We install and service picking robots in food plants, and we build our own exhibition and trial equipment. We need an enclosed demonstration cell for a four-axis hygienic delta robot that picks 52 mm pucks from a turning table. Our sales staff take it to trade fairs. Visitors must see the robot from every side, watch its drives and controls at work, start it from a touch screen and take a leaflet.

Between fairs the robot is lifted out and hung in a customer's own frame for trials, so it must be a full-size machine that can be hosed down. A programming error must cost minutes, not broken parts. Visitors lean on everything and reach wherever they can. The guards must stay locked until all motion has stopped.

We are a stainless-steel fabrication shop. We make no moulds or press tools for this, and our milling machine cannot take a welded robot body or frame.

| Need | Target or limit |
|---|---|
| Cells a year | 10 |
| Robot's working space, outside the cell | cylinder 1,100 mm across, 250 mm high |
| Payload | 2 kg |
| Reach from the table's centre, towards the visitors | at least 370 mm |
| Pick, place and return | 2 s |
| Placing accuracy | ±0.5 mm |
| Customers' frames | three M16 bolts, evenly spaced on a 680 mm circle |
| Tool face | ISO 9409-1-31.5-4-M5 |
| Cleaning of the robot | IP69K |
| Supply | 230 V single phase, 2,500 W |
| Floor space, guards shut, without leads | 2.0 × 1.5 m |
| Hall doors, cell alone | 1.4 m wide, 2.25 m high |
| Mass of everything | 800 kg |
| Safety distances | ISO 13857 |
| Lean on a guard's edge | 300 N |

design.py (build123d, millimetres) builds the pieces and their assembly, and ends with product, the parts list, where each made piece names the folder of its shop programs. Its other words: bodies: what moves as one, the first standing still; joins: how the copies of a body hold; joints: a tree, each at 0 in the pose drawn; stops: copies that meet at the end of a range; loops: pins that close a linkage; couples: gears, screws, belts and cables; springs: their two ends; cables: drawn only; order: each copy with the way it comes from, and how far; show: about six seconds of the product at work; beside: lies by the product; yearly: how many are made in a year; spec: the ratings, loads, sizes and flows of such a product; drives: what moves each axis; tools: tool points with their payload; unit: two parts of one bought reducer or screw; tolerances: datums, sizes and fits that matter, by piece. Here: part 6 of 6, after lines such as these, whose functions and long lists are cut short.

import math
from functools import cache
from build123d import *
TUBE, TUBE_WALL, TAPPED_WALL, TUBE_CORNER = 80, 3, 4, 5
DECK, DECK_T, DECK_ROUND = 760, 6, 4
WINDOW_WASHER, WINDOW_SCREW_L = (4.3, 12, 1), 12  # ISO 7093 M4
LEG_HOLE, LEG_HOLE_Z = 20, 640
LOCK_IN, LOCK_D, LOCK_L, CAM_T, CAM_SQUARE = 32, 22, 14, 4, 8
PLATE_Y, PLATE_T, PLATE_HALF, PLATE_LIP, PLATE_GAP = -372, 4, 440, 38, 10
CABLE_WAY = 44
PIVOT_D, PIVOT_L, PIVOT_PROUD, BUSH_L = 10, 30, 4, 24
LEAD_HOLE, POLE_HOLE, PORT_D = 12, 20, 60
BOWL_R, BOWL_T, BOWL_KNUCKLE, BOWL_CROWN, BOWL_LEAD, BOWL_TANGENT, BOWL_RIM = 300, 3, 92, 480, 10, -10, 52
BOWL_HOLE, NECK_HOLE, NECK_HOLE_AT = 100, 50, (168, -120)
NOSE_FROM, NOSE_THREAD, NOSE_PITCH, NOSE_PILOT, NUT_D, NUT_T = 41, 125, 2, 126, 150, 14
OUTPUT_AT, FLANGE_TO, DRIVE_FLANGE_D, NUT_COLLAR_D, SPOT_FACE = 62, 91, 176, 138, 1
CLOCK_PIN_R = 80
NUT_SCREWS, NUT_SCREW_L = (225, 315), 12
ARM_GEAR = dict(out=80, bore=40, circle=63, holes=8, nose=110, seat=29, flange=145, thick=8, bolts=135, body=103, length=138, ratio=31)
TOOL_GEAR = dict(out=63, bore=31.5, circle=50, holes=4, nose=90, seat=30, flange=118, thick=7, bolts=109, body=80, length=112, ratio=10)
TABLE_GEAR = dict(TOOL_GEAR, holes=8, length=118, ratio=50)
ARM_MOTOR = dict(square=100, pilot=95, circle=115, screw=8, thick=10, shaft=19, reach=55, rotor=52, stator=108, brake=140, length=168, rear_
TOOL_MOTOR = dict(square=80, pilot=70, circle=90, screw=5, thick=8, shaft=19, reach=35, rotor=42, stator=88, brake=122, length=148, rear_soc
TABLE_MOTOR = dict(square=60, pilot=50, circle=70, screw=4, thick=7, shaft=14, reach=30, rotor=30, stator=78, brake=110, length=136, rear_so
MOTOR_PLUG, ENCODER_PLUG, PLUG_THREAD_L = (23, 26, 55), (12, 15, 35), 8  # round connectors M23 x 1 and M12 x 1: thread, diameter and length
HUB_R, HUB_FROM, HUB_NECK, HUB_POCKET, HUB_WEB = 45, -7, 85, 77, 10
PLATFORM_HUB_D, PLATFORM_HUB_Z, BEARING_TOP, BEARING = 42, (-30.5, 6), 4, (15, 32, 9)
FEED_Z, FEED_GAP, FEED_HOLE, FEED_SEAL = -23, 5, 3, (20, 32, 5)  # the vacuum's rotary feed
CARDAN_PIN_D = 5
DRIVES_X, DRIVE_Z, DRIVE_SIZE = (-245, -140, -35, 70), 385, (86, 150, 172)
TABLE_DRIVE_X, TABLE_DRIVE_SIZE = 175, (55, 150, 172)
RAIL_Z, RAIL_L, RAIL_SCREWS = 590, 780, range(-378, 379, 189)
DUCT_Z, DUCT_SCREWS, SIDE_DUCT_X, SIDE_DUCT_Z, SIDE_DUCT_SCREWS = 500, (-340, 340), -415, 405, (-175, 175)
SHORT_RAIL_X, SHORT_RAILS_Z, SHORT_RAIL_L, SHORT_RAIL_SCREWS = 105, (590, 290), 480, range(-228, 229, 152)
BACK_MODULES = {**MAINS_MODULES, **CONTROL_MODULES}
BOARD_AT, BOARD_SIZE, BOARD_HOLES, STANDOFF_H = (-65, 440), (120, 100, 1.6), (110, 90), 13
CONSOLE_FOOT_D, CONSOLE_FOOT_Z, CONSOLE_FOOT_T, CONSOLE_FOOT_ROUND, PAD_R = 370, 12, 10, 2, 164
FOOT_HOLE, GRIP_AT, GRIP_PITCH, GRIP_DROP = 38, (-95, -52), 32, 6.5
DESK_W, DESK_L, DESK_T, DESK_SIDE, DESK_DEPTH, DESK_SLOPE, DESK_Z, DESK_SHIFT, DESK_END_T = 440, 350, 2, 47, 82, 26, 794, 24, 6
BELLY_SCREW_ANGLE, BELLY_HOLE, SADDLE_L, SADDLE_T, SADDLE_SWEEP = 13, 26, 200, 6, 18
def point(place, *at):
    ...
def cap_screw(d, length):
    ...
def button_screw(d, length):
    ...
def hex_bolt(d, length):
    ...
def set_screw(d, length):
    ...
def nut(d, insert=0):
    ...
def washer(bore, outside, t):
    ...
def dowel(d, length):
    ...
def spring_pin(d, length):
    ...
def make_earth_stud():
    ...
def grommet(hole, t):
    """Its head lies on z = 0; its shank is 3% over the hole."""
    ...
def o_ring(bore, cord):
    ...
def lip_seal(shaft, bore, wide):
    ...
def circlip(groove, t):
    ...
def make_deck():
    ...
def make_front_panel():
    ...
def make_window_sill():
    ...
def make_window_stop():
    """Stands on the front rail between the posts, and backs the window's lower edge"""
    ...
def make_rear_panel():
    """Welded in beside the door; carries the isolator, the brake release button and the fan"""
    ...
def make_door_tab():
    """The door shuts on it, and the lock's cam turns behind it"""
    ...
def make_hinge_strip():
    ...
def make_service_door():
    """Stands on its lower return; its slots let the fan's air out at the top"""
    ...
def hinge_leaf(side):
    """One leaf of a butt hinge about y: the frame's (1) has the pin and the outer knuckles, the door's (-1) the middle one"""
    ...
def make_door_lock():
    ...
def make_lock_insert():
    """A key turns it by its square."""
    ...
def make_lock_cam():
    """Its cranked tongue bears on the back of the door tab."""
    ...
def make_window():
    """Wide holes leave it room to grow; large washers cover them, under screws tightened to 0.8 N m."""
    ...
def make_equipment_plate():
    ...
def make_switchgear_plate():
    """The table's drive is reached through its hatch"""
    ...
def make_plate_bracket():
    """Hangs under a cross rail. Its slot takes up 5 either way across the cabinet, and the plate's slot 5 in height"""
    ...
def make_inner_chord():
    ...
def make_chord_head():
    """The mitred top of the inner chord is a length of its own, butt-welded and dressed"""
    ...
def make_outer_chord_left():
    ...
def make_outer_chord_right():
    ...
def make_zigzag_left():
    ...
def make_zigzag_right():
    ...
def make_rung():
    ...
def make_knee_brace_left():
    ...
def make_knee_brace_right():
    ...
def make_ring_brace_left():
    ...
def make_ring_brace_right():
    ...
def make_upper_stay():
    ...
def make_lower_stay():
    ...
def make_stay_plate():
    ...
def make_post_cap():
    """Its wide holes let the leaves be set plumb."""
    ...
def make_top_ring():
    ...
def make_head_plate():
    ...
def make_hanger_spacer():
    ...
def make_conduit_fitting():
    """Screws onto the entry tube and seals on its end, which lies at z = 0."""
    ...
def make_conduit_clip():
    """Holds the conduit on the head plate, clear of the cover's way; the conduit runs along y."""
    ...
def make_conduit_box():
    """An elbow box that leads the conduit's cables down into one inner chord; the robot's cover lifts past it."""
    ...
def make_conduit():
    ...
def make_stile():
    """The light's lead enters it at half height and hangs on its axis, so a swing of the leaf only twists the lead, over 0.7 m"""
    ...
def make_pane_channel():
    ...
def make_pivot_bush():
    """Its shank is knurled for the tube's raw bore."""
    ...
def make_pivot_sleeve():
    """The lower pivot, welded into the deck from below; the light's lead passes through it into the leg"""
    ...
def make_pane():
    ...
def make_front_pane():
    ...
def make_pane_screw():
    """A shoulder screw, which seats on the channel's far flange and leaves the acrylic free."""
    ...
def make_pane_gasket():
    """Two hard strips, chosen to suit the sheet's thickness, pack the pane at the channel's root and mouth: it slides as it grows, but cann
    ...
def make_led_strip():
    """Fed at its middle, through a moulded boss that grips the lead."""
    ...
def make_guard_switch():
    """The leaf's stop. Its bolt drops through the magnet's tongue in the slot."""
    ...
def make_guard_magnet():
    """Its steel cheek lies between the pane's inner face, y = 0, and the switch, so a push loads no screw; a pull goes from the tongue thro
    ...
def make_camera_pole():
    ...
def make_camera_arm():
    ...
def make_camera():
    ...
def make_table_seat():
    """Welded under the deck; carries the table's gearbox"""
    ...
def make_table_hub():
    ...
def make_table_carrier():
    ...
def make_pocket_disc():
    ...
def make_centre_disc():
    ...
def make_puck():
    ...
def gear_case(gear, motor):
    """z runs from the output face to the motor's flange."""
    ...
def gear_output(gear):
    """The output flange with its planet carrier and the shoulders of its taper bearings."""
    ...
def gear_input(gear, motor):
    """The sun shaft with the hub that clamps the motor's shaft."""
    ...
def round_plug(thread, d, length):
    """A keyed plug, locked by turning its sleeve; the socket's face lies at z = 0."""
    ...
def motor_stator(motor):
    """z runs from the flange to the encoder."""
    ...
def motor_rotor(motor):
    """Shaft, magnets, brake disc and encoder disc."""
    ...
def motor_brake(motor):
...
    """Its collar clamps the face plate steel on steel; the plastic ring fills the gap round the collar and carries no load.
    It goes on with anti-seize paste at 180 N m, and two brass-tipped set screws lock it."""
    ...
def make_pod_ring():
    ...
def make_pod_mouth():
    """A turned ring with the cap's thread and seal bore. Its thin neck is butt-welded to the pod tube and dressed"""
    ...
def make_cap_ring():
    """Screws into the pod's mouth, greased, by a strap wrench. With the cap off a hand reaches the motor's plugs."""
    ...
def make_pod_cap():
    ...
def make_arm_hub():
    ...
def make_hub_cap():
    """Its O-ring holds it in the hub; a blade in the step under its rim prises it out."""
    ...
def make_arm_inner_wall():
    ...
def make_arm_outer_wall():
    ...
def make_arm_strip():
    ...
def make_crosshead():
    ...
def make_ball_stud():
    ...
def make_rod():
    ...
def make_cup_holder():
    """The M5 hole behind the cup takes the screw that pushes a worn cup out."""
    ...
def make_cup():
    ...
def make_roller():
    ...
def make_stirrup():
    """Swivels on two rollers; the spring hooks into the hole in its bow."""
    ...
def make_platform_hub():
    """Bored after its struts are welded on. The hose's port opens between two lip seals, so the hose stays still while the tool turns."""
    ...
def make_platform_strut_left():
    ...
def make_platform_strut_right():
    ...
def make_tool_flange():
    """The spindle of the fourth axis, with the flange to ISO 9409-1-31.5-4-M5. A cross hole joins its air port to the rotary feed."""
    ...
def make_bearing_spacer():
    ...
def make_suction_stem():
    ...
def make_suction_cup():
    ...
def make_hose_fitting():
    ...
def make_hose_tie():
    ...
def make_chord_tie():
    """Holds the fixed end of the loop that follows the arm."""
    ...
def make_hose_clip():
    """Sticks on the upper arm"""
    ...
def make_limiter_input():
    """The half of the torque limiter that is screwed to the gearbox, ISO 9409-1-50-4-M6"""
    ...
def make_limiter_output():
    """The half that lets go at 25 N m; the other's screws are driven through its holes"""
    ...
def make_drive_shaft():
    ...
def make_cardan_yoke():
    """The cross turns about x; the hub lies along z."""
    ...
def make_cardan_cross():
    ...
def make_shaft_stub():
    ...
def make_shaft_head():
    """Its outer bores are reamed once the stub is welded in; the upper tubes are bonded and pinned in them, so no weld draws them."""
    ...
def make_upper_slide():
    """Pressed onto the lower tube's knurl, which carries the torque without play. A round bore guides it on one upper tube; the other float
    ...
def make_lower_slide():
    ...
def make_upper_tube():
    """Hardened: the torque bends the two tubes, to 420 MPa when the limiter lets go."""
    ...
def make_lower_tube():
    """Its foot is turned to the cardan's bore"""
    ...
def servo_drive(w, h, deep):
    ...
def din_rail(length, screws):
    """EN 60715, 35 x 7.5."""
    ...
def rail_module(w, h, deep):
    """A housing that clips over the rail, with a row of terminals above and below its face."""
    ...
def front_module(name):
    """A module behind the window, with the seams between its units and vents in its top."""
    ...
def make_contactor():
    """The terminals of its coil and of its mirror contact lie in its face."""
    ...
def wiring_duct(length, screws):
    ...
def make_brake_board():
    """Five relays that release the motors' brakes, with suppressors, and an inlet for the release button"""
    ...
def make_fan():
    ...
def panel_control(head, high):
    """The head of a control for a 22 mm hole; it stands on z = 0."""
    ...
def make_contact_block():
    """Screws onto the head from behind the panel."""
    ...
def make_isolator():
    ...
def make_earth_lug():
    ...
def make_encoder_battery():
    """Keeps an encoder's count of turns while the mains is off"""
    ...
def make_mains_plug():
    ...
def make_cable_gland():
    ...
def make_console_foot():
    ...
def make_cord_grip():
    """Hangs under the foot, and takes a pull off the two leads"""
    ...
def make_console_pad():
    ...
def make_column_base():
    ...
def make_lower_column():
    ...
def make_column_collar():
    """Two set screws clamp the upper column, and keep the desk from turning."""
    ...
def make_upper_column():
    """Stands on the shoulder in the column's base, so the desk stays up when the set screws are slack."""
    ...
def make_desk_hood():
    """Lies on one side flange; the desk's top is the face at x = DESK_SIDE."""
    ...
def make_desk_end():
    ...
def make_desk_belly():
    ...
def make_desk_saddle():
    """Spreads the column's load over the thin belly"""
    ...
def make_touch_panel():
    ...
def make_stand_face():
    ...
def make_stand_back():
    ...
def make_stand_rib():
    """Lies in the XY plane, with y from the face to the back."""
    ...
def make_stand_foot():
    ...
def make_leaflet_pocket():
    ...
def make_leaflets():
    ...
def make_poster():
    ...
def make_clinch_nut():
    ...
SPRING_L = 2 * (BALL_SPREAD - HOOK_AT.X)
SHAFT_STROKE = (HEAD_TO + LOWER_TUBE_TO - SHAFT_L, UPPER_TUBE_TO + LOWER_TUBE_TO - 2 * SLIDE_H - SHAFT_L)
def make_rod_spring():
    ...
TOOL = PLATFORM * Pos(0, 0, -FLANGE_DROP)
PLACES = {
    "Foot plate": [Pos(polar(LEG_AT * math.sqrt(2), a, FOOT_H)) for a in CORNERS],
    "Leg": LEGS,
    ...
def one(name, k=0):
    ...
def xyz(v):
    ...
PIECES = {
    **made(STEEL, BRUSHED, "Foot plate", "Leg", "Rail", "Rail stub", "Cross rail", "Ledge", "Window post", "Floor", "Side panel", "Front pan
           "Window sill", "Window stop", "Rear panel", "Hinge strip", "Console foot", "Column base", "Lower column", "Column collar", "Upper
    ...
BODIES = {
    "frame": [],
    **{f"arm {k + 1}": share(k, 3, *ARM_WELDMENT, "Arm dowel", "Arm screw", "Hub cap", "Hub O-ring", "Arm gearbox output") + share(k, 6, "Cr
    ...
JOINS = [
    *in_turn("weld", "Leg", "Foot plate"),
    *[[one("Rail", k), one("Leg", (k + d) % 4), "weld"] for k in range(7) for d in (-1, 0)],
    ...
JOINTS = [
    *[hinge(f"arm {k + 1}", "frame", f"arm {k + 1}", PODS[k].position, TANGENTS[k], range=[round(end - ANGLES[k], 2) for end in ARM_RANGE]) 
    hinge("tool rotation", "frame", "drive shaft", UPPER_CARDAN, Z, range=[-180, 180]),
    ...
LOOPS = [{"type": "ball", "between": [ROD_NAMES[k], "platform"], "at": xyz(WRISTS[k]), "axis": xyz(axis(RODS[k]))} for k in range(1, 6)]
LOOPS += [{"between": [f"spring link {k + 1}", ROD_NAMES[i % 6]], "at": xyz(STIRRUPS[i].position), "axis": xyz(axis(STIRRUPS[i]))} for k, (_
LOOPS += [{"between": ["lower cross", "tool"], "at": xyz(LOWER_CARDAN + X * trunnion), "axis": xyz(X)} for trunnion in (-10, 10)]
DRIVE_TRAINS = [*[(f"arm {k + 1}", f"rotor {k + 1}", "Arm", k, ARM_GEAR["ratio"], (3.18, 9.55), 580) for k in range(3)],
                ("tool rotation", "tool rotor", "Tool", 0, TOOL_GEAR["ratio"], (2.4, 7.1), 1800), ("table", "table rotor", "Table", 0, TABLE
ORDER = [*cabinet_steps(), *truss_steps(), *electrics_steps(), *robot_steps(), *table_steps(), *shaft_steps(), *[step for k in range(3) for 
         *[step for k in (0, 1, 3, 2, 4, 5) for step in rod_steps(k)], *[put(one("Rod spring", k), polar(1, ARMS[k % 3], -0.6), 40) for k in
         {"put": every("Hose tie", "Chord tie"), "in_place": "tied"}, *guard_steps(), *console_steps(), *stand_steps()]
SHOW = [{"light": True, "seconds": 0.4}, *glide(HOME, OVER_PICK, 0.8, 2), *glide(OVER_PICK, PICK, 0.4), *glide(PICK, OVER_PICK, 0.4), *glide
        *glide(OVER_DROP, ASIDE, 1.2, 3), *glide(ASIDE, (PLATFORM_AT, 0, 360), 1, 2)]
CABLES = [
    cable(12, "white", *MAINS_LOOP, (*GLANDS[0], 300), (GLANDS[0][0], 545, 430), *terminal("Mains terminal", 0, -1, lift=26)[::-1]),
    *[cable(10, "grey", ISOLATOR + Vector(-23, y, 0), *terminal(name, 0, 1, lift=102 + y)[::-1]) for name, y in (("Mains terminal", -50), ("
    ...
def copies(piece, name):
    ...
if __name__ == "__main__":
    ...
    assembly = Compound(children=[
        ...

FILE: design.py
        *copies(make_front_panel(), "Front panel"),  # Front panel
        *copies(make_window_sill(), "Window sill"),  # Window sill
        *copies(make_window_stop(), "Window stop"),  # Window stop
        *copies(make_rear_panel(), "Rear panel"),  # Rear panel
        *copies(make_hinge_strip(), "Hinge strip"),  # Hinge strip
        *copies(make_door_tab(), "Door tab"),  # Door tab
        *copies(make_deck(), "Deck"),  # Deck
        *copies(make_table_seat(), "Table seat"),  # Table seat
        *copies(make_service_door(), "Service door"),  # Service door
        *copies(hinge_leaf(1), "Hinge frame leaf"),  # Hinge frame leaf
        *copies(hinge_leaf(-1), "Hinge door leaf"),  # Hinge door leaf
        *copies(button_screw(5, 16), "Hinge screw"),  # Hinge screw
        *copies(nut(5, 1.5), "Hinge nut"),  # Hinge nut
        *copies(make_door_lock(), "Door lock"),  # Door lock
        *copies(make_lock_insert(), "Lock insert"),  # Lock insert
        *copies(nut(LOCK_D), "Lock nut"),  # Lock nut
        *copies(make_lock_cam(), "Lock cam"),  # Lock cam
        *copies(button_screw(6, 8), "Door screw"),  # Door screw
        *copies(make_fan(), "Fan"),  # Fan
        *copies(button_screw(4, 10), "Fan screw"),  # Fan screw
        *copies(make_isolator(), "Isolator"),  # Isolator
        *copies(button_screw(4, 8), "Isolator screw"),  # Isolator screw
        *copies(panel_control(28, 20), "Brake release button"),  # Brake release button
        *copies(grommet(LEAD_HOLE, DECK_T), "Deck grommet"),  # Deck grommet
        *copies(grommet(LEG_HOLE, TUBE_WALL), "Leg grommet"),  # Leg grommet
        *copies(grommet(POLE_HOLE, 5), "Pole grommet"),  # Pole grommet
        *copies(grommet(CABLE_WAY, DECK_T), "Chord grommet"),  # Chord grommet
        *copies(grommet(NECK_HOLE, BOWL_T), "Neck grommet"),  # Neck grommet
        *copies(grommet(FOOT_HOLE, CONSOLE_FOOT_T), "Foot grommet"),  # Foot grommet
        *copies(grommet(BELLY_HOLE, DESK_T + SADDLE_T), "Belly grommet"),  # Belly grommet
        *copies(grommet(PORT_D, PLATE_T), "Port grommet"),  # Port grommet
        *copies(make_cable_gland(), "Cable gland"),  # Cable gland
        *copies(nut(20), "Gland nut"),  # Gland nut
        *copies(make_mains_plug(), "Mains plug"),  # Mains plug
        *copies(make_window(), "Window"),  # Window
        *copies(washer(*WINDOW_WASHER), "Window washer"),  # Window washer
        *copies(button_screw(4, WINDOW_SCREW_L), "Window screw"),  # Window screw
        *copies(make_equipment_plate(), "Equipment plate"),  # Equipment plate
        *copies(make_switchgear_plate(), "Switchgear plate"),  # Switchgear plate
        *copies(button_screw(4, 10), "Plate screw"),  # Plate screw
        *copies(make_plate_bracket(), "Plate bracket"),  # Plate bracket
        *copies(washer(5.3, 10, 1), "Bracket washer"),  # Bracket washer
        *copies(button_screw(5, 12), "Bracket screw"),  # Bracket screw
        *copies(make_clinch_nut(), "Floor nut"),  # Floor nut
        *copies(servo_drive(*DRIVE_SIZE), "Arm servo drive"),  # Arm servo drive
        *copies(servo_drive(*DRIVE_SIZE), "Tool servo drive"),  # Tool servo drive
        *copies(servo_drive(*TABLE_DRIVE_SIZE), "Table servo drive"),  # Table servo drive
        *copies(make_encoder_battery(), "Encoder battery"),  # Encoder battery
        *copies(din_rail(RAIL_L, RAIL_SCREWS), "DIN rail"),  # DIN rail
        *copies(din_rail(SHORT_RAIL_L, SHORT_RAIL_SCREWS), "Short DIN rail"),  # Short DIN rail
        *copies(wiring_duct(2 * DUCT_SCREWS[1] + 80, DUCT_SCREWS), "Wiring duct"),  # Wiring duct
        *copies(wiring_duct(420, SIDE_DUCT_SCREWS), "Side duct"),  # Side duct
        *copies(button_screw(4, 8), "Servo drive screw"),  # Servo drive screw
        *copies(button_screw(4, 6), "Equipment screw"),  # Equipment screw
        *copies(front_module("Power supply"), "Power supply"),  # Power supply
        *copies(front_module("Controller"), "Controller"),  # Controller
        *copies(front_module("Bus junction"), "Bus junction"),  # Bus junction
        *copies(front_module("Remote IO"), "Remote IO"),  # Remote IO
        *copies(rail_module(*BACK_MODULES["Breaker"][1:]), "Breaker"),  # Breaker
        *copies(rail_module(*BACK_MODULES["Mains terminal"][1:]), "Mains terminal"),  # Mains terminal
        *copies(rail_module(*BACK_MODULES["Drive breakers"][1:]), "Drive breakers"),  # Drive breakers
        *copies(rail_module(*BACK_MODULES["Supply breaker"][1:]), "Supply breaker"),  # Supply breaker
        *copies(rail_module(*BACK_MODULES["Mains filter"][1:]), "Mains filter"),  # Mains filter
        *copies(make_contactor(), "Contactor"),  # Contactor
        *copies(rail_module(*BACK_MODULES["Safety relay"][1:]), "Safety relay"),  # Safety relay
        *copies(rail_module(*BACK_MODULES["Terminal block"][1:]), "Terminal block"),  # Terminal block
        *copies(rail_module(*BACK_MODULES["Vacuum pump"][1:]), "Vacuum pump"),  # Vacuum pump
        *copies(make_earth_stud(), "Earth stud"),  # Earth stud
        *copies(make_earth_lug(), "Earth lug"),  # Earth lug
        *copies(nut(6, 1.8), "Earth nut"),  # Earth nut
        *copies(washer(3, 4.2, STANDOFF_H), "Standoff"),  # Standoff
        *copies(make_brake_board(), "Brake board"),  # Brake board
        *copies(button_screw(3, 8), "Board screw"),  # Board screw
        *copies(make_inner_chord(), "Inner chord"),  # Inner chord
        *copies(make_chord_head(), "Chord head"),  # Chord head
        *copies(make_outer_chord_left(), "Outer chord left"),  # Outer chord left
        *copies(make_outer_chord_right(), "Outer chord right"),  # Outer chord right
        *copies(make_zigzag_left(), "Zigzag left"),  # Zigzag left
        *copies(make_zigzag_right(), "Zigzag right"),  # Zigzag right
        *copies(make_rung(), "Rung"),  # Rung
        *copies(make_knee_brace_left(), "Knee brace left"),  # Knee brace left
        *copies(make_knee_brace_right(), "Knee brace right"),  # Knee brace right
        *copies(make_ring_brace_left(), "Ring brace left"),  # Ring brace left
        *copies(make_ring_brace_right(), "Ring brace right"),  # Ring brace right
        *copies(make_upper_stay(), "Upper stay"),  # Upper stay
        *copies(make_lower_stay(), "Lower stay"),  # Lower stay
        *copies(make_stay_plate(), "Stay plate"),  # Stay plate
        *copies(make_head_plate(), "Head plate"),  # Head plate
        *copies(make_top_ring(), "Top ring"),  # Top ring
        *copies(make_camera_pole(), "Camera pole"),  # Camera pole
        *copies(make_camera_arm(), "Camera arm"),  # Camera arm
        *copies(make_camera(), "Camera"),  # Camera
        *copies(button_screw(4, 10), "Camera screw"),  # Camera screw
        *copies(make_conduit_box(), "Conduit box"),  # Conduit box
        *copies(cap_screw(5, 12), "Box screw"),  # Box screw
        *copies(make_conduit(), "Conduit"),  # Conduit
        *copies(make_conduit_fitting(), "Conduit fitting"),  # Conduit fitting
        *copies(make_conduit_clip(), "Conduit clip"),  # Conduit clip
        *copies(button_screw(5, 12), "Clip screw"),  # Clip screw
        *copies(make_stile(), "Stile"),  # Stile
        *copies(make_pane_channel(), "Pane channel"),  # Pane channel
        *copies(make_pivot_bush(), "Pivot bush"),  # Pivot bush
        *copies(make_led_strip(), "LED strip"),  # LED strip
        *copies(make_pane(), "Pane"),  # Pane
        *copies(make_front_pane(), "Front pane"),  # Front pane
        *copies(make_pane_screw(), "Pane screw"),  # Pane screw
        *copies(make_pane_gasket(), "Pane gasket"),  # Pane gasket
        *copies(make_guard_magnet(), "Guard magnet"),  # Guard magnet
        *copies(washer(5.3, 15, 1.2), "Magnet washer"),  # Magnet washer
        *copies(button_screw(5, 20), "Magnet screw"),  # Magnet screw
        *copies(make_guard_switch(), "Guard switch"),  # Guard switch
        *copies(cap_screw(5, 25), "Switch screw"),  # Switch screw
        *copies(make_pivot_sleeve(), "Pivot sleeve"),  # Pivot sleeve
        *copies(dowel(PIVOT_D, PIVOT_L), "Pivot pin"),  # Pivot pin
        *copies(make_post_cap(), "Post cap"),  # Post cap
        *copies(washer(6.4, 12, 1.6), "Cap washer"),  # Cap washer
        *copies(button_screw(6, 14), "Cap screw"),  # Cap screw
        *copies(gear_case(TABLE_GEAR, TABLE_MOTOR), "Table gearbox"),  # Table gearbox
        *copies(gear_output(TABLE_GEAR), "Table gearbox output"),  # Table gearbox output
        *copies(gear_input(TABLE_GEAR, TABLE_MOTOR), "Table gearbox input"),  # Table gearbox input
        *copies(motor_stator(TABLE_MOTOR), "Table motor stator"),  # Table motor stator
        *copies(motor_rotor(TABLE_MOTOR), "Table motor rotor"),  # Table motor rotor
        *copies(motor_brake(TABLE_MOTOR), "Table motor brake"),  # Table motor brake
        *copies(motor_encoder(TABLE_MOTOR), "Table motor encoder"),  # Table motor encoder
        *copies(cap_screw(4, 20), "Table motor screw"),  # Table motor screw
        *copies(make_table_carrier(), "Table carrier"),  # Table carrier
        *copies(make_table_hub(), "Table hub"),  # Table hub
        *copies(cap_screw(6, 20), "Table hub screw"),  # Table hub screw
        *copies(make_pocket_disc(), "Pocket disc"),  # Pocket disc
        *copies(make_centre_disc(), "Centre disc"),  # Centre disc
        *copies(button_screw(5, 20), "Disc screw"),  # Disc screw
        *copies(make_puck(), "Puck"),  # Puck
        *copies(make_bowl(), "Bowl"),  # Bowl
        *copies(make_lug(), "Lug"),  # Lug
        *copies(make_entry_tube(), "Entry tube"),  # Entry tube
        *copies(make_centre_boss(), "Centre boss"),  # Centre boss
        *copies(make_face_plate(), "Face plate"),  # Face plate
        *copies(make_pod_tube(), "Pod tube"),  # Pod tube
        *copies(make_pod_mouth(), "Pod mouth"),  # Pod mouth
        *copies(make_neck(), "Neck"),  # Neck
        *copies(make_hanger_spacer(), "Hanger spacer"),  # Hanger spacer
        *copies(washer(17, 30, 3), "Hanger washer"),  # Hanger washer
        *copies(hex_bolt(16, 80), "Hanger bolt"),  # Hanger bolt
        *copies(make_cover_pillar(), "Cover pillar"),  # Cover pillar
        *copies(cap_screw(8, 20), "Pillar screw"),  # Pillar screw
        *copies(make_cover_bracket(), "Cover bracket"),  # Cover bracket
        *copies(make_cover_seal(), "Cover seal"),  # Cover seal
        *copies(make_cover(), "Cover"),  # Cover
        *copies(washer(8.4, 16, 1.6), "Cover washer"),  # Cover washer
        *copies(hex_bolt(8, 40), "Cover bolt"),  # Cover bolt
        *copies(gear_case(ARM_GEAR, ARM_MOTOR), "Arm gearbox"),  # Arm gearbox
        *copies(gear_output(ARM_GEAR), "Arm gearbox output"),  # Arm gearbox output
        *copies(gear_input(ARM_GEAR, ARM_MOTOR), "Arm gearbox input"),  # Arm gearbox input
        *copies(motor_stator(ARM_MOTOR), "Arm motor stator"),  # Arm motor stator
        *copies(motor_rotor(ARM_MOTOR), "Arm motor rotor"),  # Arm motor rotor
        *copies(motor_brake(ARM_MOTOR), "Arm motor brake"),  # Arm motor brake
        *copies(motor_encoder(ARM_MOTOR), "Arm motor encoder"),  # Arm motor encoder
        *copies(cap_screw(8, 25), "Arm motor screw"),  # Arm motor screw
        *copies(gear_case(TOOL_GEAR, TOOL_MOTOR), "Tool gearbox"),  # Tool gearbox
        *copies(gear_output(TOOL_GEAR), "Tool gearbox output"),  # Tool gearbox output
        *copies(gear_input(TOOL_GEAR, TOOL_MOTOR), "Tool gearbox input"),  # Tool gearbox input
        *copies(motor_stator(TOOL_MOTOR), "Tool motor stator"),  # Tool motor stator
        *copies(motor_rotor(TOOL_MOTOR), "Tool motor rotor"),  # Tool motor rotor
        *copies(motor_brake(TOOL_MOTOR), "Tool motor brake"),  # Tool motor brake
        *copies(motor_encoder(TOOL_MOTOR), "Tool motor encoder"),  # Tool motor encoder
        *copies(cap_screw(5, 20), "Tool motor screw"),  # Tool motor screw
        *copies(cap_screw(5, 18), "Gearbox screw"),  # Gearbox screw
        *copies(cap_screw(4, 12), "Clamp screw"),  # Clamp screw
        *copies(make_drive_flange(), "Drive flange"),  # Drive flange
        *copies(dowel(8, 20), "Clocking pin"),  # Clocking pin
        *copies(lip_seal(HUB_NECK, 100, 9), "Arm lip seal"),  # Arm lip seal
        *copies(o_ring(121, 3), "Nose O-ring"),  # Nose O-ring
        *copies(o_ring(190, 3), "Cap O-ring"),  # Cap O-ring
        *copies(make_cap_ring(), "Cap ring"),  # Cap ring
        *copies(make_pod_cap(), "Pod cap"),  # Pod cap
        *copies(make_pod_ring(), "Pod ring"),  # Pod ring
        *copies(make_pod_nut(), "Pod nut"),  # Pod nut
        *copies(set_screw(6, NUT_SCREW_L), "Nut screw"),  # Nut screw
        *copies(round_plug(*MOTOR_PLUG), "Motor plug"),  # Motor plug
        *copies(round_plug(*ENCODER_PLUG), "Encoder plug"),  # Encoder plug
        *copies(make_arm_hub(), "Arm hub"),  # Arm hub
        *copies(make_arm_inner_wall(), "Arm inner wall"),  # Arm inner wall
        *copies(make_arm_outer_wall(), "Arm outer wall"),  # Arm outer wall
        *copies(make_arm_strip(), "Arm strip"),  # Arm strip
        *copies(make_crosshead(), "Crosshead"),  # Crosshead
        *copies(make_ball_stud(), "Ball stud"),  # Ball stud
        *copies(dowel(6, 20), "Arm dowel"),  # Arm dowel
        *copies(cap_screw(6, 20), "Arm screw"),  # Arm screw
        *copies(o_ring(73, 2.5), "Hub O-ring"),  # Hub O-ring
        *copies(make_hub_cap(), "Hub cap"),  # Hub cap
        *copies(make_rod(), "Rod"),  # Rod
        *copies(make_cup_holder(), "Cup holder"),  # Cup holder
        *copies(make_cup(), "Cup"),  # Cup
        *copies(make_stirrup(), "Stirrup"),  # Stirrup

        *copies(make_roller(), "Roller"),  # Roller
        *copies(button_screw(4, 14), "Roller screw"),  # Roller screw
        *copies(make_rod_spring(), "Rod spring"),  # Rod spring
        *copies(make_platform_hub(), "Platform hub"),  # Platform hub
        *copies(make_platform_strut_left(), "Platform strut left"),  # Platform strut left
        *copies(make_platform_strut_right(), "Platform strut right"),  # Platform strut right
        *copies(washer(21, *BEARING[1:]), "Spindle bearing outer ring"),  # Spindle bearing outer ring
        *copies(washer(BEARING[0], 20.4, BEARING[2]), "Spindle bearing inner ring"),  # Spindle bearing inner ring
        *copies(circlip(33.7, 1.2), "Bearing circlip"),  # Bearing circlip
        *copies(lip_seal(*FEED_SEAL), "Feed seal"),  # Feed seal
        *copies(make_tool_flange(), "Tool flange"),  # Tool flange
        *copies(make_bearing_spacer(), "Bearing spacer"),  # Bearing spacer
        *copies(make_suction_stem(), "Suction stem"),  # Suction stem
        *copies(o_ring(12, 2), "Stem O-ring"),  # Stem O-ring
        *copies(cap_screw(5, 12), "Stem screw"),  # Stem screw
        *copies(make_suction_cup(), "Suction cup"),  # Suction cup
        *copies(make_hose_clip(), "Hose clip"),  # Hose clip
        *copies(make_hose_tie(), "Hose tie"),  # Hose tie
        *copies(make_chord_tie(), "Chord tie"),  # Chord tie
        *copies(make_hose_fitting(), "Hose fitting"),  # Hose fitting
        *copies(make_limiter_input(), "Limiter input"),  # Limiter input
        *copies(make_limiter_output(), "Limiter output"),  # Limiter output
        *copies(cap_screw(6, 20), "Limiter screw"),  # Limiter screw
        *copies(make_drive_shaft(), "Drive shaft"),  # Drive shaft
        *copies(cap_screw(6, 16), "Drive shaft screw"),  # Drive shaft screw
        *copies(lip_seal(20, 35, 7), "Shaft lip seal"),  # Shaft lip seal
        *copies(make_cardan_yoke(), "Cardan yoke"),  # Cardan yoke
        *copies(make_cardan_cross(), "Cardan cross"),  # Cardan cross
        *copies(spring_pin(CARDAN_PIN_D, 24), "Cardan pin"),  # Cardan pin
        *copies(make_shaft_stub(), "Shaft stub"),  # Shaft stub
        *copies(make_shaft_head(), "Shaft head"),  # Shaft head
        *copies(make_upper_tube(), "Upper tube"),  # Upper tube
        *copies(spring_pin(CARDAN_PIN_D, 24), "Head pin"),  # Head pin
        *copies(make_lower_slide(), "Lower slide"),  # Lower slide
        *copies(make_lower_tube(), "Lower tube"),  # Lower tube
        *copies(make_upper_slide(), "Upper slide"),  # Upper slide
        *copies(cap_screw(5, 35), "Slide screw"),  # Slide screw
        *copies(nut(5, 1.5), "Slide nut"),  # Slide nut
        *copies(make_console_foot(), "Console foot"),  # Console foot
        *copies(make_console_pad(), "Console pad"),  # Console pad
        *copies(make_cord_grip(), "Cord grip"),  # Cord grip
        *copies(button_screw(4, 8), "Grip screw"),  # Grip screw
        *copies(make_column_base(), "Column base"),  # Column base
        *copies(cap_screw(6, 20), "Column screw"),  # Column screw
        *copies(make_lower_column(), "Lower column"),  # Lower column
        *copies(make_column_collar(), "Column collar"),  # Column collar
        *copies(set_screw(8, 12), "Collar screw"),  # Collar screw
        *copies(make_upper_column(), "Upper column"),  # Upper column
        *copies(make_desk_saddle(), "Desk saddle"),  # Desk saddle
        *copies(make_desk_belly(), "Desk belly"),  # Desk belly
        *copies(make_desk_hood(), "Desk hood"),  # Desk hood
        *copies(make_desk_end(), "Desk end"),  # Desk end
        *copies(button_screw(3, 8), "Belly screw"),  # Belly screw
        *copies(make_touch_panel(), "Touch panel"),  # Touch panel
        *copies(button_screw(4, 8), "Panel screw"),  # Panel screw
        *copies(washer(30.2, 60, 3), "Stop collar"),  # Stop collar
        *copies(panel_control(36, 34), "Stop button"),  # Stop button
        *copies(panel_control(28, 20), "Reset button"),  # Reset button
        *copies(make_contact_block(), "Contact block"),  # Contact block
        *copies(make_stand_rib(), "Stand rib"),  # Stand rib
        *copies(make_stand_face(), "Stand face"),  # Stand face
        *copies(make_stand_back(), "Stand back"),  # Stand back
        *copies(make_stand_foot(), "Stand foot"),  # Stand foot
        *copies(button_screw(4, 10), "Stand screw"),  # Stand screw
        *copies(button_screw(4, 20), "Stand foot screw"),  # Stand foot screw
        *copies(make_clinch_nut(), "Pocket nut"),  # Pocket nut
        *copies(make_leaflet_pocket(), "Leaflet pocket"),  # Leaflet pocket
        *copies(button_screw(4, 6), "Pocket screw"),  # Pocket screw
        *copies(make_leaflets(), "Leaflets"),  # Leaflets
        *copies(make_poster(), "Poster"),  # Poster
    ])

product = {
    "name": "Enclosed delta picker robot demonstration cell",
    "yearly": 10,
    "pieces": PIECES,
    "bodies": BODIES,
    "joins": JOINS,
    "joints": JOINTS,
    "loops": LOOPS,
    "stops": [{"joint": "telescope", "at": round(SHAFT_STROKE[0], 2), "between": ["Upper slide-1", "Shaft head-1"]}, {"joint": "telescope", "at": round(SHAFT_STROKE[1], 2), "between": ["Upper slide-1", "Lower slide-1"]}],
    "couples": [{"follows": rotor, "drive": joint, "ratio": ratio, "between": [one(f"{name} gearbox input", k), one(f"{name} gearbox output", k)], "unit": True} for joint, rotor, name, k, ratio, _, _ in DRIVE_TRAINS],
    "drives": [{"joint": joint, "by": [one(f"{name} motor stator", k), one(f"{name} motor rotor", k)], "rated": int(0.94 * ratio * rated), "peak": int(0.94 * ratio * peak), "speed": speed, "brake": True}
               for joint, _, name, k, ratio, (rated, peak), speed in DRIVE_TRAINS],
    "tools": [{"on": "Tool flange-1", "at": xyz(TOOL.position), "payload_kg": 2}],
    "springs": [{"copy": one("Rod spring", k), "from": [f"spring link {k + 1}", xyz(point(at, 0, 0, 0))], "to": [f"spring link {k + 1}", xyz(point(at, 0, 0, SPRING_L))]} for k, at in enumerate(PLACES["Rod spring"])],
    "cables": CABLES,
    "order": ORDER,
    "show": SHOW,
    # The console and the stand are free-standing units of their own
    "beside": ["Console foot-1", "Stand rib-1"],
    "tolerances": {"Arm hub": {"general": "ISO 2768-mK", "datums": [[30, 15, OUTPUT_AT], [19.95, 0, OUTPUT_AT + 2]], "features": [{"at": [ARM_GEAR["circle"] / 2, 0, OUTPUT_AT - HUB_WEB / 2], "size": "H7", "position": 0.04}]},
                   "Drive flange": {"general": "ISO 2768-mK", "datums": [[75, 0, SEAT_TO], [PILOT_R, 0, SEAT_TO - 1.5]], "features": [{"at": [0, CLOCK_PIN_R, SEAT_TO + 6], "size": "H7", "position": 0.04}]},
                   "Face plate": {"general": "ISO 2768-mK", "datums": [[75, 0, FACE_T - SPOT_FACE], [NOSE_PILOT / 2, 0, FACE_T / 2]], "features": [{"at": [0, CLOCK_PIN_R, FACE_T - 5], "size": "H7", "position": 0.04}]}},
    "spec": {"grams": 615000, "volts": 230, "watts": 2500},
}
